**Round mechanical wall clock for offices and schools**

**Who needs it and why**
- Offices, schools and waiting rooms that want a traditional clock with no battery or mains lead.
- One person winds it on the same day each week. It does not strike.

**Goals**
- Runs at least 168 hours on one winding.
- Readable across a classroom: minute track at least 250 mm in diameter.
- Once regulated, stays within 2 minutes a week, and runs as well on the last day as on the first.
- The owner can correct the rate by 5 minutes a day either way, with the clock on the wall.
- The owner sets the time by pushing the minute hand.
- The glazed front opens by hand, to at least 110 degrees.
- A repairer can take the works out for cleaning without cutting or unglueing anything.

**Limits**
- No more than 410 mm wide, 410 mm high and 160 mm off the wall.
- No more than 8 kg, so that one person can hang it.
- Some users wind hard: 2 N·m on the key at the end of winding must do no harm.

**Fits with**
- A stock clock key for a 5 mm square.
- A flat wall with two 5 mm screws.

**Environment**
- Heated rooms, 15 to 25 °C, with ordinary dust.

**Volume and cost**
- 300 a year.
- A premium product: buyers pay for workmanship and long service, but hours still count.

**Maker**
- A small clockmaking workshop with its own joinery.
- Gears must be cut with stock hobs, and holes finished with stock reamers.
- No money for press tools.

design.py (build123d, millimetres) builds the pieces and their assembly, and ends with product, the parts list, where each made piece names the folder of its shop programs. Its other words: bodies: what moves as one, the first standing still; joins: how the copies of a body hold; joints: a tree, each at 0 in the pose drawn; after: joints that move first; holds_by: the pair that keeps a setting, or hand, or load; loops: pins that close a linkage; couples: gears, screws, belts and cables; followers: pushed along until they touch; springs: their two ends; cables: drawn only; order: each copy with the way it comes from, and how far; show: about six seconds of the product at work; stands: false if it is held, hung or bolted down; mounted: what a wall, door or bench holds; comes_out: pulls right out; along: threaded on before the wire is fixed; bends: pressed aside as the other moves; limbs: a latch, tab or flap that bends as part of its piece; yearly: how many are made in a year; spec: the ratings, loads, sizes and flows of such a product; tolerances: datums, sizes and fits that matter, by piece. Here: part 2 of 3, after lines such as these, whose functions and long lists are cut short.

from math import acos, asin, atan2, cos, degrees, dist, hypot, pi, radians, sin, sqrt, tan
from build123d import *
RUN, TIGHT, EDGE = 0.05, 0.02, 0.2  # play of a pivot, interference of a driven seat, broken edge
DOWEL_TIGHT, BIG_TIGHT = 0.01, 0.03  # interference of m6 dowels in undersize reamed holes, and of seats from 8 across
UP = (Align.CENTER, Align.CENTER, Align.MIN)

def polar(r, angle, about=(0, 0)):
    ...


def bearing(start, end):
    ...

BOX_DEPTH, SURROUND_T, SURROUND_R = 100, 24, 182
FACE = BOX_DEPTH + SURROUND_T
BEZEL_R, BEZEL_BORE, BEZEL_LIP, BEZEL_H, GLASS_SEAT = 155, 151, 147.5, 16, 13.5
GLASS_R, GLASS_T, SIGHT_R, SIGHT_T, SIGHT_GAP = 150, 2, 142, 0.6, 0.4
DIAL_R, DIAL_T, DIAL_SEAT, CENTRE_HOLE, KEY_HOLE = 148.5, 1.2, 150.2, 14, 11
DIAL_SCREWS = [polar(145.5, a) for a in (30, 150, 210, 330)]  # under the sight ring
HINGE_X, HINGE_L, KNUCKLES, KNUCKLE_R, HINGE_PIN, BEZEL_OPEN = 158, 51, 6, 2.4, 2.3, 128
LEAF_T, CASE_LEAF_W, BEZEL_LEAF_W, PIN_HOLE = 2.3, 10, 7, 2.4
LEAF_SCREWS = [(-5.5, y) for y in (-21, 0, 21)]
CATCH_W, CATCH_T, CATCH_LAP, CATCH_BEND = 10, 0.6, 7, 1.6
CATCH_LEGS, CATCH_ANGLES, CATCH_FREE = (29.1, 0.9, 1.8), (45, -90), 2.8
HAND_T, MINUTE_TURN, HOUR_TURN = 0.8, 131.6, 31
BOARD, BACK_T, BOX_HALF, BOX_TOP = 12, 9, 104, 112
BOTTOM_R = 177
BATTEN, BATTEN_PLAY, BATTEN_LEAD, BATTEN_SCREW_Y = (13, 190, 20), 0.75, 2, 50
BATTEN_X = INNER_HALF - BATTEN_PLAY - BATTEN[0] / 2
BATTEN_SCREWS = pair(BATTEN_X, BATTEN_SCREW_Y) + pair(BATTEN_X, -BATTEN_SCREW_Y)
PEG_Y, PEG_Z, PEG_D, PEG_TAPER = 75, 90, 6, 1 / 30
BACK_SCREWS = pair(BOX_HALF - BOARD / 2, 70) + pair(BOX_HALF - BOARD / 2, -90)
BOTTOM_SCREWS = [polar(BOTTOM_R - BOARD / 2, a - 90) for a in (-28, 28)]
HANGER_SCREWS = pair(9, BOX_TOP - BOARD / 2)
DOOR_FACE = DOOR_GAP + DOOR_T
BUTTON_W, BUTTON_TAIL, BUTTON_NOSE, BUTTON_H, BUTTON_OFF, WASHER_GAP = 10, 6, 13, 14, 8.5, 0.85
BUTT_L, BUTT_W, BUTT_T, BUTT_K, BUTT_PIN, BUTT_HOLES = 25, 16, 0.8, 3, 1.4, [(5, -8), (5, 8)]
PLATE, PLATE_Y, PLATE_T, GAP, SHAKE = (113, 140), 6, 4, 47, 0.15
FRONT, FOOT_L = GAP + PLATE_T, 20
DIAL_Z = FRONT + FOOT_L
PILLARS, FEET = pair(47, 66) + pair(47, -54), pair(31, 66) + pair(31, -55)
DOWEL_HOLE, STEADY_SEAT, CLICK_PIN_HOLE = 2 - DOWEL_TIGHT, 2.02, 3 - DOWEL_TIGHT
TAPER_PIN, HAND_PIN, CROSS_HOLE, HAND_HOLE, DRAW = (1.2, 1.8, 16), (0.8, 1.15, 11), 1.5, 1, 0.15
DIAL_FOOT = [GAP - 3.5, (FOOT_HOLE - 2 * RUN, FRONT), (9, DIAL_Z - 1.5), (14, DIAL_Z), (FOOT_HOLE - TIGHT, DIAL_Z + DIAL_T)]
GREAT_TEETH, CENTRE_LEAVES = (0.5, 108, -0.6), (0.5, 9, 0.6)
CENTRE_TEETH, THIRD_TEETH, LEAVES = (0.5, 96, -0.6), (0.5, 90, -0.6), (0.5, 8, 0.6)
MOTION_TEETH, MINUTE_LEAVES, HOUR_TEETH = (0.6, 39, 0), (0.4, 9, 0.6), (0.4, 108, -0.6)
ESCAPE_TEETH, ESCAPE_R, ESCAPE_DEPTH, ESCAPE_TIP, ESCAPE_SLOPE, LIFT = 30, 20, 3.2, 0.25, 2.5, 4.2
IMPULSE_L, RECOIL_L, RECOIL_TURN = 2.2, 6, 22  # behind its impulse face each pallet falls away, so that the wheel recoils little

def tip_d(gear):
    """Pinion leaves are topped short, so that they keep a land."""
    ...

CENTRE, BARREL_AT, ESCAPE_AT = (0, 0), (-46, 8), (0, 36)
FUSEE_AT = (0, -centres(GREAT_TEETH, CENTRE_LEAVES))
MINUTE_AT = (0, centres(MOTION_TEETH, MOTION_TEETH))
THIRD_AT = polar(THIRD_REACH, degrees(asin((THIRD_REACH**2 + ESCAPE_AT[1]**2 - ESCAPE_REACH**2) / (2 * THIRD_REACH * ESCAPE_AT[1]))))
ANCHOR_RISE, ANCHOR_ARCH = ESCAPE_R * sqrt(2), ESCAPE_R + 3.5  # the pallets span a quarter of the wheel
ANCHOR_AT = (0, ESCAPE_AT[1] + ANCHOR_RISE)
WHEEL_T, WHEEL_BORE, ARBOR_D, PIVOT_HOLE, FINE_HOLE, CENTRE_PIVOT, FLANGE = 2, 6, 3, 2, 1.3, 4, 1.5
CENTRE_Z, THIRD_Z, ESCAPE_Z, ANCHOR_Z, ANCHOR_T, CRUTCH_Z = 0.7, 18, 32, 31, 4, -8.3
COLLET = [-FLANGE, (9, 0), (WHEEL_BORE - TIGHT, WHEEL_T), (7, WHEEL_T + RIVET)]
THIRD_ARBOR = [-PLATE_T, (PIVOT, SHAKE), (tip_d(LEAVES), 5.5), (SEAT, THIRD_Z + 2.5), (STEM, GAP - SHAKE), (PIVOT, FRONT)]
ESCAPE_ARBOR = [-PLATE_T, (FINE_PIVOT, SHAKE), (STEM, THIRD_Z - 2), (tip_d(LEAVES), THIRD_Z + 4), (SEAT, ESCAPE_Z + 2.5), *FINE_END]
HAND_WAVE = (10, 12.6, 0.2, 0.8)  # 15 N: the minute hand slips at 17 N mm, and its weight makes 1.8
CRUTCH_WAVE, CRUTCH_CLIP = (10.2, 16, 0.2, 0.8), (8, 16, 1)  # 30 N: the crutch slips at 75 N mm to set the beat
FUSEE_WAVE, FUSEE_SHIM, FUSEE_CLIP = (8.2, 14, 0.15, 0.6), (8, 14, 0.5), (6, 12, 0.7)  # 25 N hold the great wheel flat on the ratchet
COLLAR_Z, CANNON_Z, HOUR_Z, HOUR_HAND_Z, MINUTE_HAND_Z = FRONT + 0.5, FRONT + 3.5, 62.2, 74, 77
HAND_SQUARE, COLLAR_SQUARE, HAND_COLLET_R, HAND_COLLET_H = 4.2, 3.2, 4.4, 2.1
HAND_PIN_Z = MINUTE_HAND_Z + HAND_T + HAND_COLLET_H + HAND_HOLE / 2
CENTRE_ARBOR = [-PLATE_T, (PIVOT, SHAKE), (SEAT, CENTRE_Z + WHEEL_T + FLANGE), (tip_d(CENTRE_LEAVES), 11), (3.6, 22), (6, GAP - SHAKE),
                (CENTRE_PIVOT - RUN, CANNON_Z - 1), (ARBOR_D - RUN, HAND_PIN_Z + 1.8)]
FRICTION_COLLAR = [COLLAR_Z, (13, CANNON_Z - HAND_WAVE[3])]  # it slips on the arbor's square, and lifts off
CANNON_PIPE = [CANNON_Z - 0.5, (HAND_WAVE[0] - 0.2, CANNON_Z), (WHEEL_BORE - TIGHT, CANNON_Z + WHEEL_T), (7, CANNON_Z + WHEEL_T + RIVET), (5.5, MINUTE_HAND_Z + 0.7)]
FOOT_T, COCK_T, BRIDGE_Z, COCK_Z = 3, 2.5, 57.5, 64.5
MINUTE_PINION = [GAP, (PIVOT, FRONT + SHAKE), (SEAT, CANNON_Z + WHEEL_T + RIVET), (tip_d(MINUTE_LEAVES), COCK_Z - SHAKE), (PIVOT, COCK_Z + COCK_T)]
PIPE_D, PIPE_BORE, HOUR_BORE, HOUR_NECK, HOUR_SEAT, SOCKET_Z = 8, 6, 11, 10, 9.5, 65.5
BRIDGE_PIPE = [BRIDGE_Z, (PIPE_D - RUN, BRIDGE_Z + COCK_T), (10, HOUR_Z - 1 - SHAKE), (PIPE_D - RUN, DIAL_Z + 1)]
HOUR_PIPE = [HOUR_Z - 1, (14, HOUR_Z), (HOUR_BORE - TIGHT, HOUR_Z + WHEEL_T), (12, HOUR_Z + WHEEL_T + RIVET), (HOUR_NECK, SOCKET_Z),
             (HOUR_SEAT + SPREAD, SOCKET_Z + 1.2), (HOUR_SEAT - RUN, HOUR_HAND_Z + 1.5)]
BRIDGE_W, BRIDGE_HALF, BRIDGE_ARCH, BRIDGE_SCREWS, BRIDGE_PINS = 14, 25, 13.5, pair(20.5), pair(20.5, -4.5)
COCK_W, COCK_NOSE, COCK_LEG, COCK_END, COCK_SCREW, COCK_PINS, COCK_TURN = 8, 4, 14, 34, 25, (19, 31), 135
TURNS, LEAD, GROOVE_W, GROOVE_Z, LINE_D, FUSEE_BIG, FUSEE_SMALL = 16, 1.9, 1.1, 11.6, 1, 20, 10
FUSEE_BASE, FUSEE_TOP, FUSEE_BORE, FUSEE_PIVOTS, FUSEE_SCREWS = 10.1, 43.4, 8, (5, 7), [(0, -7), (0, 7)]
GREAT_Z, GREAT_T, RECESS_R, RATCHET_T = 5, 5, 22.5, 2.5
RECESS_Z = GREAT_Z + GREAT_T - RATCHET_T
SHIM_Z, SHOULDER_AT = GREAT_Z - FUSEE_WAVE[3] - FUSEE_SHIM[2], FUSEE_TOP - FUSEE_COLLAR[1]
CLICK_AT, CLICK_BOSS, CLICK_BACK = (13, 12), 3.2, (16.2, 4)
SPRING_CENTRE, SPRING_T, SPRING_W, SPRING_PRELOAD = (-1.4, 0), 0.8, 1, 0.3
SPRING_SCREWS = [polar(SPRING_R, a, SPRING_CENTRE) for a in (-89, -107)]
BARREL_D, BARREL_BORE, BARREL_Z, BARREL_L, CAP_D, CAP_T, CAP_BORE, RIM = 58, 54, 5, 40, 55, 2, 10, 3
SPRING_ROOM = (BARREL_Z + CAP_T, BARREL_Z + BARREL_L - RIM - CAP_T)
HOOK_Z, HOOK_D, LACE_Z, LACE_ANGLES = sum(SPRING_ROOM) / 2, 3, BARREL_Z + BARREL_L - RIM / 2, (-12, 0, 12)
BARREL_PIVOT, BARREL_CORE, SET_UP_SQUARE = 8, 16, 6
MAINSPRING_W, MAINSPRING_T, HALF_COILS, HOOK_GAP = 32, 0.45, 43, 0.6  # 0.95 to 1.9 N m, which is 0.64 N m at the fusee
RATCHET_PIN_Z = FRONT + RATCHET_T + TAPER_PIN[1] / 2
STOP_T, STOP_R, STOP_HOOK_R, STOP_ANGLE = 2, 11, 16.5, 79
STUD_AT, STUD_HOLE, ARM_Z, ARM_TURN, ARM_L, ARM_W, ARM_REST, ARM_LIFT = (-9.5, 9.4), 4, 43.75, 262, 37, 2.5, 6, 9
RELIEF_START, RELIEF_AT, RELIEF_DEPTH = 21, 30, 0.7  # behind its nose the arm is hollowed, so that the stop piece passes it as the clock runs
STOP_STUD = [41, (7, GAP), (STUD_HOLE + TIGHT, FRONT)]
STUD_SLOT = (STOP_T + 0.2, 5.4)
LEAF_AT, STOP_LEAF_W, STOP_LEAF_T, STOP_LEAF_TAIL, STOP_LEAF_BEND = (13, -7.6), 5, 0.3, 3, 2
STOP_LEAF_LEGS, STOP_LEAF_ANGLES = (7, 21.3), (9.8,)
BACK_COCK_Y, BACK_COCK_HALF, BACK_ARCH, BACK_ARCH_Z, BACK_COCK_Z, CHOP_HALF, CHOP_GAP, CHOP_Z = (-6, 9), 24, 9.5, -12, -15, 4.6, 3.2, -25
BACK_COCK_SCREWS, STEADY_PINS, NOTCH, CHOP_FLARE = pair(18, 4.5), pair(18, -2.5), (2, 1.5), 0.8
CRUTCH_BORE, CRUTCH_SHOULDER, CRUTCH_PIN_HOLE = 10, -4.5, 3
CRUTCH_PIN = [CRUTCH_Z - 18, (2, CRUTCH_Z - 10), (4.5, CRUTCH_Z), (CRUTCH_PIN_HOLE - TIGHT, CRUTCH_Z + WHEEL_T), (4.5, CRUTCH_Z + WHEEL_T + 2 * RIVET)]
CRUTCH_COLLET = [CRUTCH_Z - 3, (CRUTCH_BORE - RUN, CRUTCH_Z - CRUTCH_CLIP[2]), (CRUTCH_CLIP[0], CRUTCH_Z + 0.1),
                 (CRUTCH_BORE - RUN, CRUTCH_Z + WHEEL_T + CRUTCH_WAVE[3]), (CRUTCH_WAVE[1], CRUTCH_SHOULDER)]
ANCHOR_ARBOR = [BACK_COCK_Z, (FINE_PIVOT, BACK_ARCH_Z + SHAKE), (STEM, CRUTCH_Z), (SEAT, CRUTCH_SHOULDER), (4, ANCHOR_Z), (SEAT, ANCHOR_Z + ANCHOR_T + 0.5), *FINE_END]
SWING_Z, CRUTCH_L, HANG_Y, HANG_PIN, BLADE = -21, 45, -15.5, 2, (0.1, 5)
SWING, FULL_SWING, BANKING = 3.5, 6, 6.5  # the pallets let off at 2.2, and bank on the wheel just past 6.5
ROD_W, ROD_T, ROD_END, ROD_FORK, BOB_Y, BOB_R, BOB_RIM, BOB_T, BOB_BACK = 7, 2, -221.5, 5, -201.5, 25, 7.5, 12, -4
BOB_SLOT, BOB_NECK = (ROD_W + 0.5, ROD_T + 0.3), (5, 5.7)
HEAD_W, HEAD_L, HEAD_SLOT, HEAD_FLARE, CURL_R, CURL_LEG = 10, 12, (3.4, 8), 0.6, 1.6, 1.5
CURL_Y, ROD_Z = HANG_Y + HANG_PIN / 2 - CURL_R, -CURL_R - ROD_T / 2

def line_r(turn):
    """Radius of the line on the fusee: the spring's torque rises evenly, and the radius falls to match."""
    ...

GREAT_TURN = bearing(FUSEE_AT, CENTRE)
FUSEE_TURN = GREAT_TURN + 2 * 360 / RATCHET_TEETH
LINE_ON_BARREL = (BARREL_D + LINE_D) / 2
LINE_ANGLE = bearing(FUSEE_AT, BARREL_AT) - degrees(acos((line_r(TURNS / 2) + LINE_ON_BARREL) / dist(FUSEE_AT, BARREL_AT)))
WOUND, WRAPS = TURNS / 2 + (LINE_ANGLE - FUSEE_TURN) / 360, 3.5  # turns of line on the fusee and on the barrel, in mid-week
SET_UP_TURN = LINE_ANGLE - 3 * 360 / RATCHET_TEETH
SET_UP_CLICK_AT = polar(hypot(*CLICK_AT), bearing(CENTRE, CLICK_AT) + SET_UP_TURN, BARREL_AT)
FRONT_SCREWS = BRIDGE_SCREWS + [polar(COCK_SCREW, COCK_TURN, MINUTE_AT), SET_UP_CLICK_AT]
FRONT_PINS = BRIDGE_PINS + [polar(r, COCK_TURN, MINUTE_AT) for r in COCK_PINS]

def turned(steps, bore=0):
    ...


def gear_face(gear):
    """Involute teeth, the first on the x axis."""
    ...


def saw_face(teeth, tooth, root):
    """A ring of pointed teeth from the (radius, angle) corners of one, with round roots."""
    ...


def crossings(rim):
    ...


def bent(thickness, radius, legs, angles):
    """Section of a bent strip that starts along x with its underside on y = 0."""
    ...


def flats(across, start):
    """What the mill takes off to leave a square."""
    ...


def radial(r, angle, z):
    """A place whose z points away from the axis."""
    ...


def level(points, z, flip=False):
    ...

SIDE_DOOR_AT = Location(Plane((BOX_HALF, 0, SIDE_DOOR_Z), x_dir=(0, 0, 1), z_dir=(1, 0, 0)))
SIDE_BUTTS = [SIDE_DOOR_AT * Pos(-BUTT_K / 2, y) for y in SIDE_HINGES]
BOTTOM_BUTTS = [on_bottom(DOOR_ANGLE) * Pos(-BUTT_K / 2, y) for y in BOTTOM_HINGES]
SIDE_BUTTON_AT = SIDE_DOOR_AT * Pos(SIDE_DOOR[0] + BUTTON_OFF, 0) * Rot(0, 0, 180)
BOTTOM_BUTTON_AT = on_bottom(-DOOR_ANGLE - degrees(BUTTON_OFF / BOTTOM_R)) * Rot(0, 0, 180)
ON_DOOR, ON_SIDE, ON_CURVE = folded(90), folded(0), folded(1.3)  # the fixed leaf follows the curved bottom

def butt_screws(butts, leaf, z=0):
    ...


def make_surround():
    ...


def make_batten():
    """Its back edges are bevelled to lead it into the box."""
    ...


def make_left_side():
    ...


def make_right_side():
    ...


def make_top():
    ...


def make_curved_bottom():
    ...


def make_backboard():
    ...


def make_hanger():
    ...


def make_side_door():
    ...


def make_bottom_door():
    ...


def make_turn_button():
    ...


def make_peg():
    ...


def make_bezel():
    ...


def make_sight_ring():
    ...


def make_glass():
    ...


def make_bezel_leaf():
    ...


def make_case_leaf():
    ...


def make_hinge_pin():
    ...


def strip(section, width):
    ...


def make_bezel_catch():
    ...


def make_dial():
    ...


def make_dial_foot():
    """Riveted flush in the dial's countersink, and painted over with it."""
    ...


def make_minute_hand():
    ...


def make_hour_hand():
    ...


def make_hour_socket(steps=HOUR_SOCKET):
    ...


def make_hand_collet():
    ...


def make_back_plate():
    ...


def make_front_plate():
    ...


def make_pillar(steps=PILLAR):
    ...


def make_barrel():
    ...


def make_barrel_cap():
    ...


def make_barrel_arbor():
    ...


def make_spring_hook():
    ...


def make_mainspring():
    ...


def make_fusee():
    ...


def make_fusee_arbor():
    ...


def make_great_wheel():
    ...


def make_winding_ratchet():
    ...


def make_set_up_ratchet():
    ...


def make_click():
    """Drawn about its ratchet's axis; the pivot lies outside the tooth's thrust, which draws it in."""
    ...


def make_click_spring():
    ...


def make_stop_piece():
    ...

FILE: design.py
def make_stop_stud():
    with BuildPart() as stud:
        add(turned(STOP_STUD))
        with Locations((0, 0, STOP_STUD[0])):
            Box(10, *STUD_SLOT, align=UP, mode=Mode.SUBTRACT)
        with Locations(radial(0, 90, ARM_Z)):
            Hole(DOWEL_HOLE / 2)
    return stud.part

def make_stop_arm():
    """The heel behind the pivot rests on the front plate."""
    heel = (GAP - ARM_Z - 8 * sin(radians(ARM_REST))) / cos(radians(ARM_REST))
    with BuildPart() as arm:
        with BuildSketch():
            Polygon((-8, -ARM_W / 2), (ARM_L, -ARM_W / 2), (ARM_L, ARM_W / 2), (RELIEF_AT, ARM_W / 2 - RELIEF_DEPTH), (RELIEF_START, ARM_W / 2),
                    (-5.5, ARM_W / 2), (-5.5, heel), (-8, heel), align=None)
            Circle(2.4)
        extrude(amount=STOP_T)
        Hole(1 + RUN)
    return arm.part


def make_stop_leaf():
    with BuildPart() as leaf:
        add(strip(bent(STOP_LEAF_T, STOP_LEAF_BEND, STOP_LEAF_LEGS, STOP_LEAF_ANGLES), STOP_LEAF_W))
        with Locations((STOP_LEAF_TAIL, 0)):
            Hole(1.1)
    return leaf.part


def pinion_span(steps, gear):
    ends = [steps[0]] + [end for _, end in steps[1:]]
    k = [d for d, _ in steps[1:]].index(tip_d(gear))
    return ends[k], ends[k + 1]


def pinion(steps, gear):
    start, end = pinion_span(steps, gear)
    with BuildPart() as arbor:
        add(turned(steps))
        with BuildSketch(Plane.XY.offset(start)):
            Circle(tip_d(gear))
            add(gear_face(gear), mode=Mode.SUBTRACT)
        extrude(amount=end - start, mode=Mode.SUBTRACT)
    return arbor.part


def make_centre_arbor():
    with BuildPart() as arbor:
        add(pinion(CENTRE_ARBOR, CENTRE_LEAVES))
        add(flats(COLLAR_SQUARE, COLLAR_Z), mode=Mode.SUBTRACT)
        with Locations(radial(0, 90, HAND_PIN_Z)):
            Hole(HAND_HOLE / 2)
    return arbor.part


def make_third_arbor():
    return pinion(THIRD_ARBOR, LEAVES)


def make_escape_arbor():
    return pinion(ESCAPE_ARBOR, LEAVES)


def make_minute_pinion():
    return pinion(MINUTE_PINION, MINUTE_LEAVES)


def make_anchor_arbor():
    return turned(ANCHOR_ARBOR)


def make_collet(steps=COLLET):
    return turned(steps, ARBOR_D)


def make_crutch_collet():
    return turned(CRUTCH_COLLET, ARBOR_D)


def wheel(face, bore=WHEEL_BORE, rim=0):
    with BuildPart() as piece:
        with BuildSketch():
            add(face)
            if rim:
                add(crossings(rim), mode=Mode.SUBTRACT)
        extrude(amount=WHEEL_T, dir=(0, 0, 1))
        Hole(bore / 2)
    return piece.part


def make_centre_wheel():
    return wheel(gear_face(CENTRE_TEETH), rim=20.5)


def make_third_wheel():
    return wheel(gear_face(THIRD_TEETH), rim=19)


def make_motion_wheel():
    return wheel(gear_face(MOTION_TEETH))


def make_hour_wheel():
    return wheel(gear_face(HOUR_TEETH), HOUR_BORE)


def escape_face():
    """It turns clockwise; the sloped flank of each tooth leads."""
    root, land = ESCAPE_R - ESCAPE_DEPTH, degrees(ESCAPE_TIP / ESCAPE_R)
    return saw_face(ESCAPE_TEETH, [(root, -ESCAPE_SLOPE), (ESCAPE_R, 0), (ESCAPE_R, land), (root, land)], root)


def make_escape_wheel():
    return wheel(escape_face(), rim=14)


# Let-off corners of the pallets, from the anchor's axis: the entry face is level, the exit face upright
ENTRY, EXIT = [polar(ESCAPE_R * (1 - radians(LIFT / 2)), a - LIFT / 2, (0, -ANCHOR_RISE)) for a in (135, 45)]
ENTRY_KNEE, EXIT_KNEE = polar(IMPULSE_L, 180, ENTRY), polar(IMPULSE_L, 90, EXIT)
TOE, HEEL = polar(RECOIL_L, 180 - RECOIL_TURN, ENTRY_KNEE), polar(ANCHOR_ARCH + 4, 45 - LIFT / 2, (0, -ANCHOR_RISE))


def make_anchor():
    roots = [polar(ANCHOR_ARCH, 135 - LIFT / 2, (0, -ANCHOR_RISE)), polar(RECOIL_L / 2, 90 - RECOIL_TURN, EXIT_KNEE)]
    with BuildPart() as anchor:
        with BuildSketch() as face:
            with BuildLine():
                boss = CenterArc(CENTRE, 4.5, 35, 110)
                RadiusArc(*roots, ANCHOR_ARCH)
                Polyline(roots[1], EXIT_KNEE, EXIT, HEEL)
                RadiusArc(boss @ 0, HEEL, 60)
                RadiusArc(TOE, boss @ 1, 60)
                Polyline(TOE, ENTRY_KNEE, ENTRY, roots[0])
            make_face()
            fillet([face.vertices().sort_by_distance(root)[0] for root in roots], 1.6)
        extrude(amount=ANCHOR_T, dir=(0, 0, 1))
        Hole(ARBOR_D / 2)
    return anchor.part


def make_crutch():
    with BuildPart() as crutch:
        with BuildSketch():
            Circle(CRUTCH_WAVE[1] / 2)
            SlotCenterPoint((0, -CRUTCH_L / 2), (0, 0), 4)
            with Locations((0, -CRUTCH_L)):
                Circle(3.5)
        extrude(amount=WHEEL_T)
        Hole(CRUTCH_BORE / 2)
        with Locations((0, -CRUTCH_L)):
            Hole(CRUTCH_PIN_HOLE / 2)
    return crutch.part


def make_crutch_pin(steps=CRUTCH_PIN):
    return turned(steps)


def make_back_cock():
    foot, leg = -PLATE_T - FOOT_T, BACK_ARCH + FOOT_T
    with BuildPart() as cock:
        with BuildSketch(Plane.XZ.offset(-BACK_COCK_Y[1])):
            Polygon((0, BACK_ARCH_Z), (0, BACK_COCK_Z), (CHOP_GAP / 2, BACK_COCK_Z), (CHOP_GAP / 2, CHOP_Z + CHOP_FLARE), (CHOP_GAP / 2 + CHOP_FLARE, CHOP_Z),
                    (CHOP_HALF, CHOP_Z), (CHOP_HALF, BACK_COCK_Z), (leg, BACK_COCK_Z), (leg, foot), (BACK_COCK_HALF, foot), (BACK_COCK_HALF, -PLATE_T),
                    (BACK_ARCH, -PLATE_T), (BACK_ARCH, BACK_ARCH_Z), align=None)
            mirror(about=Plane.YZ)
        extrude(amount=BACK_COCK_Y[1] - BACK_COCK_Y[0])
        with Locations((0, BACK_COCK_Y[1], SWING_Z)):
            Box(2 * CHOP_HALF, 2 * NOTCH[1], NOTCH[0], mode=Mode.SUBTRACT)
        Hole(FINE_HOLE / 2, 30)
        with Locations(STEADY_PINS):
            Hole(DOWEL_HOLE / 2, 30)
        with Locations(BACK_COCK_SCREWS):
            Hole(1.6, 30)
    return cock.part

def make_suspension():
    """A blade between two brass blocks: the cross pin of the upper rests in the cock, and that of the lower takes the hook."""
    pin_y = BACK_COCK_Y[1] - NOTCH[1] + 0.9
    with BuildPart() as spring:
        Box(BLADE[0], 18, BLADE[1])
        with Locations((0, pin_y, 0)):
            Box(CHOP_GAP - 0.1, 6, 6)
            Cylinder(0.9, 2 * CHOP_HALF + 1, rotation=(0, 90, 0))
        with Locations((0, HANG_Y + 2.5, 0)):
            Box(CHOP_GAP - 0.1, 9, 6)
        with Locations((0, HANG_Y, 0)):
            Cylinder(HANG_PIN / 2, HEAD_W + 2, rotation=(0, 90, 0))
    return spring.part

def rod_face(top):
    neck, crotch = HANG_Y - HEAD_L, HANG_Y - HEAD_SLOT[1]
    with BuildSketch() as face:
        Polygon((0, ROD_END), (ROD_W / 2, ROD_END), (ROD_W / 2, neck - 4), (HEAD_W / 2, neck), (HEAD_W / 2, top), (HEAD_SLOT[0] / 2, top),
                (HEAD_SLOT[0] / 2, crotch), (0, crotch), align=None)
        mirror(about=Plane.YZ)
        with Locations((0, ROD_END)):
            Rectangle(3.05, 2 * ROD_FORK, mode=Mode.SUBTRACT)
        with Locations((0, -CRUTCH_L)):
            SlotOverall(16, 2.2, rotation=90, mode=Mode.SUBTRACT)
    return face.sketch


def hook_mouth(lead):
    """The fork opens toward its tips, to find the suspension's block."""
    half = HEAD_SLOT[0] / 2
    with BuildSketch() as face:
        Polygon((0, 0), (half, 0), (half + HEAD_FLARE, lead), (half + HEAD_FLARE, HEAD_L), (0, HEAD_L), align=None)
        mirror(about=Plane.YZ)
    return face.sketch


def make_pendulum_rod():
    section, face = bent(ROD_T, CURL_R, (CURL_Y - ROD_END, CURL_LEG), (180,)), rod_face(0)
    with BuildPart() as rod:
        with BuildSketch(Plane.YZ), Locations((ROD_END, -ROD_T / 2)):
            add(section)
        extrude(amount=HEAD_W / 2, both=True)
        extrude(face, HEAD_W, both=True, mode=Mode.INTERSECT)
        with BuildSketch(Plane.XZ), Locations((0, 0.6 - ROD_Z)):
            add(hook_mouth(CURL_R))
        extrude(amount=-2 * HANG_Y, mode=Mode.SUBTRACT)
    return rod.part


def bob_dome():
    with BuildLine():
        return TangentArc((0, BOB_BACK + BOB_T), (BOB_R, BOB_BACK + BOB_RIM), tangent=(1, 0))


def make_bob():
    """A T-slot in its back slides on the rod and clears the rating screw."""
    dome = bob_dome()
    with BuildPart() as bob:
        with BuildSketch(Plane.XZ):
            with BuildLine():
                add(dome)
                Polyline(dome @ 1, (BOB_R, BOB_BACK), (0, BOB_BACK), dome @ 0)
            make_face()
        revolve(axis=Axis.Z)
        with BuildSketch(Plane.XZ):
            Rectangle(*BOB_SLOT)
            with Locations((0, BOB_BACK)):
                Rectangle(*BOB_NECK, align=(Align.CENTER, Align.MIN))
        extrude(amount=BOB_R + 1, both=True, mode=Mode.SUBTRACT)
    return bob.part


def make_friction_collar():
    with BuildPart() as collar:
        add(turned(FRICTION_COLLAR))
        with BuildSketch(Plane.XY.offset(COLLAR_Z)):
            Rectangle(COLLAR_SQUARE + 2 * RUN, COLLAR_SQUARE + 2 * RUN)
        extrude(amount=CANNON_Z - COLLAR_Z, mode=Mode.SUBTRACT)
    return collar.part


def make_cannon_pipe(steps=CANNON_PIPE):
    with BuildPart() as pipe:
        add(turned(steps, ARBOR_D))
        add(flats(HAND_SQUARE, MINUTE_HAND_Z), mode=Mode.SUBTRACT)
    return pipe.part


def make_hour_pipe(steps=HOUR_PIPE):
    return turned(steps, PIPE_D)


def make_bridge_pipe():
    return turned(BRIDGE_PIPE, PIPE_BORE)


def make_hour_bridge():
    leg, top, foot = BRIDGE_ARCH + COCK_T, BRIDGE_Z + COCK_T, FRONT + FOOT_T
    with BuildPart() as bridge:
        with BuildSketch(Plane.XZ):
            Polygon((0, BRIDGE_Z), (BRIDGE_ARCH, BRIDGE_Z), (BRIDGE_ARCH, FRONT), (BRIDGE_HALF, FRONT), (BRIDGE_HALF, foot), (leg, foot), (leg, top), (0, top), align=None)
            mirror(about=Plane.YZ)
        extrude(amount=BRIDGE_W / 2, both=True)
        with Locations((0, 0, top)):
            Hole(PIPE_D / 2)
        with Locations(level(BRIDGE_SCREWS, foot)):
            Hole(1.6)
        with Locations(level(BRIDGE_PINS, foot)):
            Hole(DOWEL_HOLE / 2)
    return bridge.part


def make_minute_cock():
    leg, top, foot = COCK_LEG + COCK_T, COCK_Z + COCK_T, FRONT + FOOT_T
    with BuildPart() as cock:
        with BuildSketch(Plane.XZ):
            Polygon((-COCK_NOSE, COCK_Z), (COCK_LEG, COCK_Z), (COCK_LEG, FRONT), (COCK_END, FRONT), (COCK_END, foot), (leg, foot), (leg, top), (-COCK_NOSE, top), align=None)
        extrude(amount=COCK_W / 2, both=True)
        with Locations((0, 0, top)):
            Hole(PIVOT_HOLE / 2)
        with Locations([(x, 0, foot) for x in COCK_PINS]):
            Hole(DOWEL_HOLE / 2)
        with Locations((COCK_SCREW, 0, foot)):
            Hole(1.6)
    return cock.part


# Standard parts
def make_pan_screw(d, length):
    head_d, head_h = {1.6: (3.2, 1.3), 2: (4, 1.6), 3: (5.6, 2.4), 4: (8, 3.1)}[d]
    with BuildPart() as screw:
        Cylinder(head_d / 2, head_h, align=UP)
        fillet(screw.edges().sort_by(Axis.Z)[-1], head_h / 2)
        with Locations((0, 0, -length)):
            Cylinder(d / 2, length, align=UP)
    return screw.part


def make_flat_screw(d, length, head_d, point=0):
    with BuildPart() as screw:
        with BuildSketch(Plane.XZ):
            tip = [(0.1, -length), (d / 2, point - length)] if point else [(d / 2, -length)]
            Polygon((0, -length), *tip, (d / 2, (d - head_d) / 2), (head_d / 2, 0), (0, 0), align=None)
        revolve(axis=Axis.Z)
        Box(head_d, d / 5, d / 2, mode=Mode.SUBTRACT)
    return screw.part


def make_wood_screw(d, length):
    return make_flat_screw(d, length, 2 * d, 1.2 * d)


def make_ring(bore, outside, thickness):
    with BuildPart() as ring:
        Cylinder(outside / 2, thickness, align=UP)
        Hole(bore / 2)
    return ring.part


def make_clip(groove, outside, thickness):
    with BuildPart() as clip:
        add(make_ring(groove, outside, thickness))
        Box(outside, 0.88 * groove, 2 * thickness, align=(Align.MIN, Align.CENTER, Align.CENTER), mode=Mode.SUBTRACT)
    return clip.part


def make_pin(d, length):
    return turned([0, (d, length)])


def make_taper_pin(small, large, length, opening):
    """The origin is where it wedges in the opening."""
    with BuildPart() as pin:
        with Locations((0, 0, -length * (opening + DOWEL_TIGHT - small) / (large - small))):
            Cone(small / 2, large / 2, length, align=UP)
    return pin.part


def make_wave_washer(bore, outside, thickness, height):
    """Three waves, at the working height."""
    wave = (height - thickness) / 2
    rims = [Edge.make_spline([(*polar(d / 2, a), wave + wave * cos(radians(3 * a))) for a in range(0, 360, 10)], periodic=True) for d in (bore, outside)]
    with BuildPart() as washer:
        extrude(Face.make_surface_from_curves(*rims), thickness, dir=(0, 0, 1))
    return washer.part


def make_rating_nut():
    return turned([0, (6, 3.9), (12, 6.9)], 3)


def make_butt_leaf(hand):
    """Stock brass butt hinge 25 x 16; the fixed leaf (-1) carries the pin."""
    pitch, width = BUTT_L / 3, (BUTT_W - BUTT_K) / 2 - 0.2
    with BuildPart() as leaf:
        with Locations((hand * (BUTT_W - width) / 2, 0)):
            Box(width, BUTT_L, BUTT_T, align=UP)
        for y, wide in [(-pitch, pitch), (pitch, pitch)] if hand < 0 else [(0, pitch - 0.15)]:
            with Locations((hand * (BUTT_K / 4 + 0.1), y)):
                Box(BUTT_K / 2 + 0.2, wide, BUTT_T, align=UP)
            with Locations(Pos(0, y, BUTT_K / 2) * Rot(90, 0, 0)):
                Cylinder(BUTT_K / 2, wide)
        with Locations(Pos(0, 0, BUTT_K / 2) * Rot(90, 0, 0)):
            Cylinder(BUTT_PIN / 2 + 0.03 * (hand > 0), BUTT_L, mode=Mode.ADD if hand < 0 else Mode.SUBTRACT)
        with Locations([(hand * x, y, BUTT_T) for x, y in BUTT_HOLES]):
            CounterSinkHole(1.15, 1.95, counter_sink_angle=90)
    return leaf.part


# Places in the clock
CASE = Pos(0, 0, BOTTOM_R + DOOR_FACE) * Rot(90, 0, 0)
MOVEMENT = CASE * Pos(0, 0, FACE - DIAL_T - DIAL_Z)
FLIP = Rot(180, 0, 0)


def at(place, z=0, turn=0):
    return MOVEMENT * Pos(*place, z) * Rot(0, 0, turn)


def meshing(driver, place, leaves):
    """The turn of a pinion that brings a gap opposite its wheel's first tooth."""
    return bearing(place, driver) + 180 / leaves[1]


GREAT, FUSEE, BARREL = at(FUSEE_AT, 0, GREAT_TURN), at(FUSEE_AT, 0, FUSEE_TURN), at(BARREL_AT, 0, LINE_ANGLE)
SET_UP = at(BARREL_AT, 0, SET_UP_TURN)
CENTRE_ARBOR_AT = at(CENTRE, 0, meshing(FUSEE_AT, CENTRE, CENTRE_LEAVES))
STUD = at(STUD_AT, 0, ARM_TURN)
ARM = STUD * Pos(0, 0, ARM_Z) * Rot(90, 0, 0) * Rot(0, 0, -ARM_REST)
PENDULUM, COCK = at(ANCHOR_AT, SWING_Z), at(MINUTE_AT, 0, COCK_TURN)
HINGE = CASE * Pos(HINGE_X, 0, FACE + KNUCKLE_R)
ROD = PENDULUM * Pos(0, 0, ROD_Z)
FOOT_PIN = radial(DIAL_FOOT[1][0] / 2, 90, GAP - CROSS_HOLE / 2) * Rot(0, degrees((TAPER_PIN[1] - TAPER_PIN[0]) / 2 / TAPER_PIN[2]), 0)  # it lies along the plate
NUT = ROD * Pos(0, BOB_Y - BOB_R - 6.9) * Rot(-90, 0, 0)
PEGS = [CASE * Pos(0, y, 0) * radial(BOX_HALF, a, PEG_Z) for a in (180, 0) for y in (-PEG_Y, PEG_Y)]
BUTTS = [CASE * butt for butt in SIDE_BUTTS + BOTTOM_BUTTS]
BUTTONS = [CASE * SIDE_BUTTON_AT, CASE * BOTTOM_BUTTON_AT]

if __name__ == "__main__":
    batten, button, peg, foot, pillar = make_batten(), make_turn_button(), make_peg(), make_dial_foot(), make_pillar()
    cap, hook, click, collet, motion_wheel = make_barrel_cap(), make_spring_hook(), make_click(), make_collet(), make_motion_wheel()
    fixed_leaf, moving_leaf, dowel, spring_washer = make_butt_leaf(-1), make_butt_leaf(1), make_pin(2, 6), make_ring(3.2, 7, 0.5)
    small_screw, cock_screw, fusee_screw, cross_pin = make_wood_screw(2, 12), make_pan_screw(3, 6), make_flat_screw(2, 6, 4.5), make_taper_pin(*TAPER_PIN, CROSS_HOLE)
    assembly = Compound(children=[
        CASE * Pos(0, 0, BOX_DEPTH) * make_surround(),  # Surround-1
        *[CASE * Pos(x, 0, BOX_DEPTH - BATTEN[2]) * batten for x in (-BATTEN_X, BATTEN_X)],  # Batten
        *[CASE * p * make_wood_screw(3, 35) for p in level(BATTEN_SCREWS, BOX_DEPTH - BATTEN[2], True)],  # Batten screw
        CASE * make_left_side(),  # Left side-1
        CASE * make_right_side(),  # Right side-1
        CASE * make_top(),  # Top-1
        CASE * make_curved_bottom(),  # Curved bottom-1
        CASE * make_backboard(),  # Backboard-1
        *[CASE * p * make_wood_screw(2.5, 25) for p in level(BACK_SCREWS + BOTTOM_SCREWS, 0, True)],  # Backboard screw
        CASE * make_hanger(),  # Hanger-1
        *[CASE * p * make_wood_screw(3, 30) for p in level(HANGER_SCREWS, 0, True)],  # Hanger screw
        *[p * peg for p in PEGS],  # Peg
        CASE * SIDE_DOOR_AT * make_side_door(),  # Side door-1
        CASE * make_bottom_door(),  # Bottom door-1
        *[p * lie * fixed_leaf for p, lie in zip(BUTTS, (ON_SIDE, ON_SIDE, ON_CURVE, ON_CURVE))],  # Door hinge fixed leaf
        *[p * ON_DOOR * moving_leaf for p in BUTTS],  # Door hinge moving leaf
        *[p * make_wood_screw(2, 8) for p in butt_screws(BUTTS[:2], ON_SIDE, BUTT_T + RUN) + butt_screws(BUTTS[2:], ON_CURVE, BUTT_T + RUN)],  # Box screw
        *[p * small_screw for p in butt_screws(BUTTS, ON_DOOR, BUTT_T + RUN)],  # Door screw
        *[p * spring_washer for p in BUTTONS],  # Button spring
        *[p * button for p in BUTTONS],  # Turn button
        *[p * Pos(0, 0, BUTTON_H) * make_wood_screw(3, 25) for p in BUTTONS],  # Button screw
        CASE * Pos(0, 0, FACE) * make_bezel(),  # Bezel-1
        CASE * Pos(0, 0, FACE + GLASS_SEAT - GLASS_T) * make_glass(),  # Glass-1
        CASE * Pos(0, 0, FACE) * make_sight_ring(),  # Sight ring-1
        CASE * Pos(RUN - BEZEL_BORE, 0, FACE + CATCH_LAP) * Rot(0, 90, 0) * make_bezel_catch(),  # Bezel catch-1
        HINGE * Pos(0, 0, -KNUCKLE_R) * make_case_leaf(),  # Case leaf-1
        HINGE * FLIP * Pos(0, 0, -KNUCKLE_R) * make_bezel_leaf(),  # Bezel leaf-1
        HINGE * Pos(0, HINGE_L / 2) * Rot(-90, 0, 0) * make_hinge_pin(),  # Hinge pin-1
        *[HINGE * p * make_wood_screw(2.5, 20) for p in level(LEAF_SCREWS, LEAF_T - KNUCKLE_R)],  # Hinge screw
        at(CENTRE, DIAL_Z) * make_dial(),  # Dial-1
        *[at(p, DIAL_Z + DIAL_T) * small_screw for p in DIAL_SCREWS],  # Dial screw
        *[at(p) * foot for p in FEET],  # Dial foot
        *[at(p) * FOOT_PIN * cross_pin for p in FEET],  # Foot pin
        at(CENTRE, HOUR_HAND_Z, HOUR_TURN) * make_hour_hand(),  # Hour hand-1
        at(CENTRE) * make_hour_socket(),  # Hour socket-1
        at(CENTRE, MINUTE_HAND_Z, MINUTE_TURN) * make_minute_hand(),  # Minute hand-1
        at(CENTRE, MINUTE_HAND_Z + HAND_T) * make_hand_collet(),  # Hand collet-1
        CENTRE_ARBOR_AT * radial((ARBOR_D - RUN) / 2, 90, HAND_PIN_Z) * make_taper_pin(*HAND_PIN, HAND_HOLE),  # Hand pin-1
        at(CENTRE, -PLATE_T) * make_back_plate(),  # Back plate-1
        at(CENTRE, GAP) * make_front_plate(),  # Front plate-1
        *[at(p) * pillar for p in PILLARS],  # Pillar
        *[at(p, FRONT) * make_ring(4.3, 9, 0.8) for p in PILLARS],  # Pillar washer
        *[at(p, FRONT + 0.8) * make_pan_screw(4, 8) for p in PILLARS],  # Pillar screw
        BARREL * make_barrel(),  # Barrel-1
        *[BARREL * Pos(0, 0, z) * turn * cap for z, turn in zip(SPRING_ROOM, (FLIP, Pos()))],  # Barrel cap
        BARREL * make_barrel_arbor(),  # Barrel arbor-1
        BARREL * radial(BARREL_CORE / 2 + HOOK_GAP, 0, HOOK_Z) * hook,  # Spring hook-1
        BARREL * radial(BARREL_BORE / 2 - HOOK_GAP, 180, HOOK_Z) * FLIP * hook,  # Spring hook-2
        BARREL * Pos(0, 0, HOOK_Z) * make_mainspring(),  # Mainspring-1
        BARREL * Pos(0, 0, FRONT) * make_set_up_ratchet(),  # Set-up ratchet-1
        BARREL * radial(SET_UP_SQUARE / 2, 90, RATCHET_PIN_Z) * cross_pin,  # Ratchet pin-1
        SET_UP * Pos(0, 0, FRONT) * click,  # Click-1
        at(SET_UP_CLICK_AT, FRONT + RATCHET_T) * cock_screw,  # Click screw-1
        FUSEE * make_fusee(),  # Fusee-1
        FUSEE * make_fusee_arbor(),  # Fusee arbor-1
        FUSEE * Pos(0, 0, RECESS_Z) * make_winding_ratchet(),  # Winding ratchet-1
        FUSEE * Pos(0, 0, FUSEE_TOP) * make_stop_piece(),  # Stop piece-1

        *[FUSEE * p * fusee_screw for p in level(FUSEE_SCREWS, RECESS_Z + RUN, True) + level(FUSEE_SCREWS, FUSEE_TOP + STOP_T - RUN)],  # Fusee screw
        FUSEE * Pos(0, 0, GREAT_Z - FUSEE_WAVE[3]) * make_wave_washer(*FUSEE_WAVE),  # Slip washer-1
        FUSEE * Pos(0, 0, SHIM_Z) * make_ring(*FUSEE_SHIM),  # Fusee shim-1
        FUSEE * Pos(0, 0, SHIM_Z - FUSEE_CLIP[2]) * make_clip(*FUSEE_CLIP),  # Fusee clip-1
        GREAT * Pos(0, 0, GREAT_Z) * make_great_wheel(),  # Great wheel-1

        GREAT * Pos(0, 0, RECESS_Z + RUN) * click,  # Click-2
        GREAT * Pos(*CLICK_AT, GREAT_Z) * make_pin(3, 5),  # Click pin-1
        GREAT * Pos(0, 0, RECESS_Z) * make_click_spring(),  # Click spring-1
        *[GREAT * p * make_pan_screw(1.6, 3) for p in level(SPRING_SCREWS, RECESS_Z + SPRING_T)],  # Spring screw
        STUD * make_stop_stud(),  # Stop stud-1
        ARM * Pos(0, 0, -STOP_T / 2) * make_stop_arm(),  # Stop arm-1
        ARM * Pos(0, 0, -3) * dowel,  # Stop pin-1
        at(LEAF_AT, GAP) * Rot(0, 180, 0) * Pos(-STOP_LEAF_TAIL, 0) * make_stop_leaf(),  # Stop leaf-1
        at(LEAF_AT, GAP - STOP_LEAF_T) * FLIP * make_pan_screw(2, 4),  # Leaf screw-1
        CENTRE_ARBOR_AT * make_centre_arbor(),  # Centre arbor-1
        at(CENTRE, CENTRE_Z, bearing(CENTRE, THIRD_AT)) * make_centre_wheel(),  # Centre wheel-1
        at(CENTRE, CENTRE_Z + WHEEL_T) * FLIP * collet,  # Collet-1
        at(THIRD_AT, 0, meshing(CENTRE, THIRD_AT, LEAVES)) * make_third_arbor(),  # Third arbor-1
        at(THIRD_AT, THIRD_Z, bearing(THIRD_AT, ESCAPE_AT)) * make_third_wheel(),  # Third wheel-1
        at(THIRD_AT, THIRD_Z) * collet,  # Collet-2
        at(ESCAPE_AT, 0, meshing(THIRD_AT, ESCAPE_AT, LEAVES)) * make_escape_arbor(),  # Escape arbor-1
        at(ESCAPE_AT, ESCAPE_Z, 180 - degrees(asin((ENTRY[1] + ANCHOR_RISE) / ESCAPE_R))) * make_escape_wheel(),  # Escape wheel-1
        at(ESCAPE_AT, ESCAPE_Z) * collet,  # Collet-3
        at(ANCHOR_AT) * make_anchor_arbor(),  # Anchor arbor-1
        at(ANCHOR_AT, ANCHOR_Z) * make_anchor(),  # Anchor-1
        at(ANCHOR_AT, CRUTCH_Z) * make_crutch(),  # Crutch-1
        at(ANCHOR_AT) * make_crutch_collet(),  # Crutch collet-1
        at(ANCHOR_AT, CRUTCH_Z + WHEEL_T) * make_wave_washer(*CRUTCH_WAVE),  # Crutch spring-1
        at(ANCHOR_AT, CRUTCH_Z - CRUTCH_CLIP[2]) * make_clip(*CRUTCH_CLIP),  # Crutch clip-1
        at(ANCHOR_AT) * Pos(0, -CRUTCH_L) * make_crutch_pin(),  # Crutch pin-1
        at(ANCHOR_AT) * make_back_cock(),  # Back cock-1
        *[at(ANCHOR_AT) * p * cock_screw for p in level(BACK_COCK_SCREWS, -PLATE_T - FOOT_T, True)],  # Cock screw
        *[at(ANCHOR_AT) * p * dowel for p in level(STEADY_PINS, -PLATE_T - FOOT_T)],  # Steady pin
        PENDULUM * make_suspension(),  # Suspension spring-1
        ROD * make_pendulum_rod(),  # Pendulum rod-1
        ROD * Pos(0, ROD_END + ROD_FORK) * Rot(-90, 0, 0) * turned([-20, (3, 0)]),  # Rating screw-1
        ROD * Pos(0, BOB_Y) * make_bob(),  # Bob-1
        NUT * make_rating_nut(),  # Rating nut-1
        CENTRE_ARBOR_AT * make_friction_collar(),  # Friction collar-1
        at(CENTRE, CANNON_Z - HAND_WAVE[3]) * make_wave_washer(*HAND_WAVE),  # Friction spring-1
        at(CENTRE, 0, MINUTE_TURN) * make_cannon_pipe(),  # Cannon pipe-1
        at(CENTRE, CANNON_Z, bearing(CENTRE, MINUTE_AT)) * motion_wheel,  # Motion wheel-1
        at(MINUTE_AT, CANNON_Z, meshing(CENTRE, MINUTE_AT, MOTION_TEETH)) * motion_wheel,  # Motion wheel-2
        at(MINUTE_AT, CANNON_Z) * collet,  # Collet-4
        at(MINUTE_AT, 0, meshing(CENTRE, MINUTE_AT, MINUTE_LEAVES)) * make_minute_pinion(),  # Minute pinion-1
        COCK * make_minute_cock(),  # Minute cock-1
        *[at(p, FRONT + FOOT_T) * FLIP * dowel for p in FRONT_PINS],  # Steady pin
        at(CENTRE) * make_hour_bridge(),  # Hour bridge-1
        at(CENTRE) * make_bridge_pipe(),  # Bridge pipe-1
        *[at(p, FRONT + FOOT_T) * cock_screw for p in FRONT_SCREWS[:3]],  # Bridge screw
        at(CENTRE) * make_hour_pipe(),  # Hour pipe-1
        at(CENTRE, HOUR_Z, bearing(CENTRE, MINUTE_AT)) * make_hour_wheel(),  # Hour wheel-1
    ])


def point(place, x=0, y=0, z=0):
    return [round(v, 3) for v in (place * Pos(x, y, z)).position]


def way(place, x=0, y=0, z=1):
    return [round(v, 5) for v in (place * Pos(x, y, z)).position - place.position]


def copies(name, count):
    return [f"{name}-{k + 1}" for k in range(count)]


def hinge(name, on, place, axis=(0, 0, 1), **more):
    return {"name": name, "type": "hinge", "on": on, "moves": name, "at": point(place), "axis": way(place, *axis), **more}


def put(names, direction=None, travel=30, **more):
    step = {"put": names.split(", ") if isinstance(names, str) else names, **more}
    return step | {"from": direction, "travel": travel} if direction else step


def group(name, *steps):
    return {"group": name, "steps": list(steps)}


def wraps(body, place, turns, radius, height):
    """Points and directions along the line, at the given turns."""
    spots = [place * Rot(0, 0, 360 * turn) * Pos(radius(turn), 0, height(turn)) for turn in turns]
    return [[body, point(spot), way(spot, 0, 1 if body == "fusee" else -1, 0)] for spot in spots]


def door_steps(name, door, butts):
    """The hinges go on the door first, and with it on the box."""
    screws = {k: [f"screw-{2 * k + n}" for n in (1, 2)] for k in butts}
    fitted = [step for k in butts for step in (put(f"Door hinge fixed leaf-{k + 1}, Door hinge moving leaf-{k + 1}", way(BUTTS[k], -1, 0, 0)),
                                               put([f"Door {s}" for s in screws[k]], way(BUTTS[k], -1, 0, 0)))]
    return [group(name, put(door), *fitted), put(f"@{name}", way(BUTTS[butts[0]])),
            put([f"Box {s}" for k in butts for s in screws[k]], way(BUTTS[butts[0]] * (ON_CURVE if butts[0] else ON_SIDE)))]


FORE, AFT, ABOVE, BELOW, LEFT, RIGHT = [0, -1, 0], [0, 1, 0], [0, 0, 1], [0, 0, -1], [-1, 0, 0], [1, 0, 0]
MADE = {
    ("mahogany", "mahogany"): "Surround, Batten, Left side, Right side, Top, Side door, Bottom door, Turn button",
    ("plywood", "mahogany"): "Curved bottom, Backboard",
    ("beech", "beech"): "Peg",
    ("brass CC754S", "brass"): "Bezel",
    ("brass C260", "brass"): "Sight ring, Hinge pin, Back plate, Front plate, Pillar, Collet, Centre wheel, Third wheel, Escape wheel, "
                             "Motion wheel, Hour wheel, Crutch, Pendulum rod, Cannon pipe, Hour pipe, Hour socket",
    ("brass C260", "#cfcaa8 paint"): "Dial foot",
    ("brass C360", "brass"): "Case leaf, Bezel leaf, Crutch collet, Hand collet, Barrel, Barrel cap, Fusee, Great wheel, Winding ratchet, Set-up ratchet, Stop stud, Back cock, "
                             "Bob, Friction collar, Bridge pipe, Hour bridge, Minute cock",
    ("phosphor bronze", "bronze"): "Bezel catch, Click spring",
    ("steel DC01", "#cfcaa8 paint"): "Dial",
    ("steel DC01", "blackened steel"): "Hanger",
    ("spring steel", "blackened steel"): "Hour hand, Minute hand, Stop leaf",
    ("steel C45", "steel"): "Centre arbor, Third arbor, Escape arbor, Anchor arbor, Click, Stop piece, Stop arm",
    ("alloy steel 42CrMo4", "steel"): "Fusee arbor, Barrel arbor",
    ("free-cutting steel 11SMnPb30", "steel"): "Spring hook, Minute pinion",
    ("tool steel O1", "steel"): "Anchor",
    ("mild steel S235", "steel"): "Crutch pin",
}
STANDARD = {
    "WOOD 3x35": "Batten screw", "WOOD 3x30": "Hanger screw", "WOOD 2.5x25": "Backboard screw", "WOOD 3x25": "Button screw", "WOOD 2x8": "Box screw",
    "WOOD 2x12": "Door screw, Dial screw", "WOOD 2.5x20": "Hinge screw", "ISO7045 M4x8": "Pillar screw", "ISO7045 M3x6": "Click screw, Cock screw, Bridge screw",
    "ISO7045 M2x4": "Leaf screw", "ISO7045 M1.6x3": "Spring screw", "ISO10642 M2x6": "Fusee screw", "ISO7089 M4": "Pillar washer",
    "DIN137 M3": "Button spring", "DIN6799 6": "Fusee clip", "DIN6799 8": "Crutch clip", "ISO2338 3x5": "Click pin",
    "ISO2338 2x6": "Stop pin, Steady pin", "ROD M3x20": "Rating screw", "DIN466 M3": "Rating nut",
}
pieces = {name: {"folder": name.lower().replace(" ", "_").replace("-", "_"), "material": material, "finish": finish}
          for (material, finish), names in MADE.items() for name in names.split(", ")}
pieces |= {name: {"bought": size} for size, names in STANDARD.items() for name in names.split(", ")}
pieces |= {name: {"bought": "steel clock taper pin {} to {} x {}".format(*size), "material": "mild steel", "finish": "steel", "grams": grams}
           for name, size, grams in (("Foot pin", TAPER_PIN, 0.22), ("Ratchet pin", TAPER_PIN, 0.22), ("Hand pin", HAND_PIN, 0.07))}
pieces |= {name: {"bought": f"wave spring washer {size}", "material": "spring steel", "finish": "bright steel", "grams": grams, "flexible": True}
           for name, size, grams in (("Friction spring", "for bearing 624, 12.6 x 10 x 0.2, 15 N", 0.072), ("Slip washer", "8 x 14 x 0.15, for 8 mm shaft, 25 N", 0.119),
                                     ("Crutch spring", "10 x 16 x 0.2, for 10 mm shaft, 30 N", 0.187))}
pieces["Fusee shim"] = {"bought": "shim ring 8 x 14 x 0.5, steel, DIN 988", "material": "steel strip, cold rolled", "finish": "steel", "grams": 0.407}
pieces |= {f"Door hinge {part} leaf": {"bought": "brass butt hinge 25 x 16 x 0.8, 2 screws a leaf, 1 kg a pair", "material": "brass", "finish": "brass", "grams": grams}
           for part, grams in (("fixed", 2.1), ("moving", 1.6))}
pieces["Glass"] = {"bought": "flat clock glass 300 x 2", "material": "glass", "finish": "clear", "grams": 357}
pieces["Mainspring"] = {"bought": "clock mainspring 32 x 0.45 x 2400, hole ends", "material": "spring steel", "finish": "blackened steel", "grams": 271}
pieces["Suspension spring"] = {"bought": "pendulum suspension spring 5 x 0.1 with brass blocks and cross pins", "material": "spring steel", "finish": "brass", "grams": 3}
for name in ("Mainspring", "Bezel catch", "Click spring", "Stop leaf", "Hour socket"):
    pieces[name]["flexible"] = True
for name in ("Pillar", "Dial foot", "Collet", "Cannon pipe", "Hour pipe", "Hour socket", "Crutch pin"):
    pieces[name]["set"] = True

LINE = (wraps("fusee", FUSEE, [WOUND * k / 64 for k in range(65)], line_r, lambda turn: GROOVE_Z + turn * LEAD)
        + wraps("barrel", BARREL, [WRAPS * k / 21 for k in range(21, -1, -1)], lambda turn: LINE_ON_BARREL,
                lambda turn: LACE_Z - (LACE_Z - GROOVE_Z - WOUND * LEAD) * turn / WRAPS))

product = {
    "name": "Eight-day fusee dial clock",
    "yearly": 300,
    "pieces": pieces,
    "bodies": {
        "frame": [],  # with the barrel arbor, which is turned once to set the spring up and then held by its clamped click
        "bezel": ["Bezel-1", "Glass-1", "Sight ring-1", "Bezel catch-1", "Bezel leaf-1"],
        "side door": ["Side door-1", "Door hinge moving leaf-1", "Door hinge moving leaf-2", *copies("Door screw", 8)[:4]],
        "bottom door": ["Bottom door-1", "Door hinge moving leaf-3", "Door hinge moving leaf-4", *copies("Door screw", 8)[4:]],
        "side button": ["Turn button-1"],
        "bottom button": ["Turn button-2"],
        "barrel": ["Barrel-1", "Barrel cap-1", "Barrel cap-2", "Spring hook-2"],
        "fusee": ["Fusee-1", "Fusee arbor-1", "Winding ratchet-1", "Stop piece-1", "Slip washer-1", "Fusee shim-1", "Fusee clip-1", *copies("Fusee screw", 4)],
        "great wheel": ["Great wheel-1", "Click pin-1", "Click spring-1", *copies("Spring screw", 2)],
        "click": ["Click-2"],
        "stop arm": ["Stop arm-1"],
        "centre": ["Centre arbor-1", "Collet-1", "Centre wheel-1", "Friction collar-1", "Friction spring-1", "Hand collet-1", "Hand pin-1"],
        "third": ["Third arbor-1", "Collet-2", "Third wheel-1"],
        "escape": ["Escape arbor-1", "Collet-3", "Escape wheel-1"],
        "anchor": ["Anchor arbor-1", "Anchor-1", "Crutch collet-1", "Crutch spring-1", "Crutch clip-1"],
        "crutch": ["Crutch-1", "Crutch pin-1"],
        "pendulum": ["Pendulum rod-1", "Suspension spring-1", "Rating screw-1"],
        "rating nut": ["Rating nut-1"],
        "bob": ["Bob-1"],
        "minute hand": ["Cannon pipe-1", "Motion wheel-1", "Minute hand-1"],
        "minute wheel": ["Minute pinion-1", "Collet-4", "Motion wheel-2"],
        "hour hand": ["Hour pipe-1", "Hour wheel-1", "Hour socket-1", "Hour hand-1"],
    },
    "joins": [
        *[[a, b, "glue"] for a, b in (("Top-1", "Left side-1"), ("Top-1", "Right side-1"), ("Curved bottom-1", "Left side-1"),
                                      ("Curved bottom-1", "Right side-1"), ("Backboard-1", "Top-1"))],
        ["Glass-1", "Bezel-1", "glue"], ["Sight ring-1", "Glass-1", "glue"],  # both are bedded in plaster
        *[[a, b, "solder"] for a, b in (("Bezel leaf-1", "Bezel-1"), ("Bezel catch-1", "Bezel-1"), ("Bridge pipe-1", "Hour bridge-1"),  # soft solder
                                        ("Rating screw-1", "Pendulum rod-1"))],
        *[[a, b, "stake"] for a, b in (("Collet-1", "Centre wheel-1"), ("Collet-2", "Third wheel-1"), ("Collet-3", "Escape wheel-1"), ("Collet-4", "Motion wheel-2"),
                                       ("Cannon pipe-1", "Motion wheel-1"), ("Hour pipe-1", "Hour wheel-1"), ("Hour socket-1", "Hour hand-1"), ("Crutch pin-1", "Crutch-1"),
                                       *[(pillar, "Back plate-1") for pillar in copies("Pillar", 4)], *[(foot, "Dial-1") for foot in copies("Dial foot", 4)])],
        *[[a, b, "press"] for a, b in (
            ("Centre arbor-1", "Collet-1"), ("Third arbor-1", "Collet-2"), ("Escape arbor-1", "Collet-3"), ("Anchor arbor-1", "Crutch collet-1"),
            ("Minute pinion-1", "Collet-4"), ("Anchor arbor-1", "Anchor-1"), ("Fusee arbor-1", "Fusee-1"),
            ("Click pin-1", "Great wheel-1"), ("Barrel cap-1", "Barrel-1"), ("Barrel cap-2", "Barrel-1"), ("Spring hook-1", "Barrel arbor-1"),
            ("Spring hook-2", "Barrel-1"), ("Stop stud-1", "Front plate-1"), ("Stop pin-1", "Stop stud-1"),
            *zip(copies("Steady pin", 6), ["Back cock-1"] * 2 + ["Hour bridge-1"] * 2 + ["Minute cock-1"] * 2),
            ("Hand pin-1", "Centre arbor-1"), ("Ratchet pin-1", "Barrel arbor-1"), *zip(copies("Foot pin", 4), copies("Dial foot", 4)),
            *zip(copies("Peg", 4), ("Batten-1", "Batten-1", "Batten-2", "Batten-2")),
            *zip(copies("Peg", 4), ("Left side-1", "Left side-1", "Right side-1", "Right side-1")))],
        ["Hour socket-1", "Hour pipe-1", "clamp"],
        ["Suspension spring-1", "Back cock-1", "rests"], ["Pendulum rod-1", "Suspension spring-1", "rests"], ["Hinge pin-1", "Case leaf-1", "rests"],
    ],
    "joints": [
        hinge("bezel", "frame", HINGE, (0, 1, 0), range=[0, BEZEL_OPEN], after={"catch": CATCH_FREE}, holds_by=["Bezel catch-1", "Surround-1"]),
        hinge("side button", "frame", BUTTONS[0], holds_by=["Button spring-1", "Turn button-1"]),
        hinge("bottom button", "frame", BUTTONS[1], holds_by=["Button spring-2", "Turn button-2"]),
        hinge("side door", "frame", BUTTS[0] * Pos(0, 0, BUTT_K / 2), (0, -1, 0), range=[0, 100], after={"side button": 180}, holds_by=["Turn button-1", "Side door-1"]),
        hinge("bottom door", "frame", BUTTS[2] * Pos(0, 0, BUTT_K / 2), (0, -1, 0), range=[0, 101], after={"bottom button": 180}, holds_by=["Turn button-2", "Bottom door-1"]),
        hinge("pendulum", "frame", PENDULUM, range=[-FULL_SWING, FULL_SWING], flexes="Suspension spring-1", holds_by="load"),
        {"name": "rating nut", "type": "screw", "on": "pendulum", "moves": "rating nut", "at": point(NUT), "axis": ABOVE, "pitch": 0.5,
         "range": [-21 * 360, 10 * 360], "comes_out": True, "after": {"bottom button": 180, "bottom door": 90}, "holds_by": ["Bob-1", "Rating nut-1"]},
        # The bob slides freely on the rod and rests on the nut; the range is what the nut uses
        {"name": "bob", "type": "slide", "on": "pendulum", "moves": "bob", "at": point(ROD, 0, BOB_Y), "axis": ABOVE, "range": [-12, 6]},
        hinge("crutch", "frame", at(ANCHOR_AT, CRUTCH_Z)),
        # The anchor swings with the crutch; pushed on with the pallets banked, the crutch slips on its collet and sets the beat
        hinge("anchor", "crutch", at(ANCHOR_AT, CRUTCH_Z), range=[-BANKING, BANKING], holds_by=["Crutch spring-1", "Crutch-1"]),
        hinge("escape", "frame", at(ESCAPE_AT), (0, 0, -1)),
        hinge("third", "frame", at(THIRD_AT), (0, 0, -1)),
        hinge("centre", "frame", at(CENTRE), (0, 0, -1)),
        hinge("great wheel", "frame", GREAT, (0, 0, -1)),
        hinge("fusee", "great wheel", FUSEE, (0, 0, -1), holds_by=["Click-2", "Winding ratchet-1"]),
        hinge("click", "great wheel", GREAT * Pos(*CLICK_AT, RECESS_Z), range=[-1, 12]),
        hinge("barrel", "frame", BARREL, (0, 0, -1)),
        hinge("stop arm", "frame", ARM, range=[0, ARM_LIFT], holds_by=["Stop leaf-1", "Stop arm-1"]),
        hinge("minute hand", "centre", at(CENTRE, CANNON_Z), (0, 0, -1), holds_by=["Friction spring-1", "Motion wheel-1"]),
        hinge("minute wheel", "frame", at(MINUTE_AT, CANNON_Z), (0, 0, -1)),
        hinge("hour hand", "frame", at(CENTRE, HOUR_Z), (0, 0, -1)),
    ],
    "limbs": [{"name": "catch", "of": "Bezel catch-1", "box": [[CATCH_LAP, -CATCH_W, -5], [45, CATCH_W, 5]],
               "at": point(CASE, RUN - BEZEL_BORE + CATCH_T / 2, 0, FACE), "axis": way(CASE, 0, 1, 0), "range": [0, CATCH_FREE]}],
    "loops": [{"between": ["pendulum", "crutch"], "type": "slot", "at": point(ROD, 0, -CRUTCH_L), "axis": FORE, "along": ABOVE}],
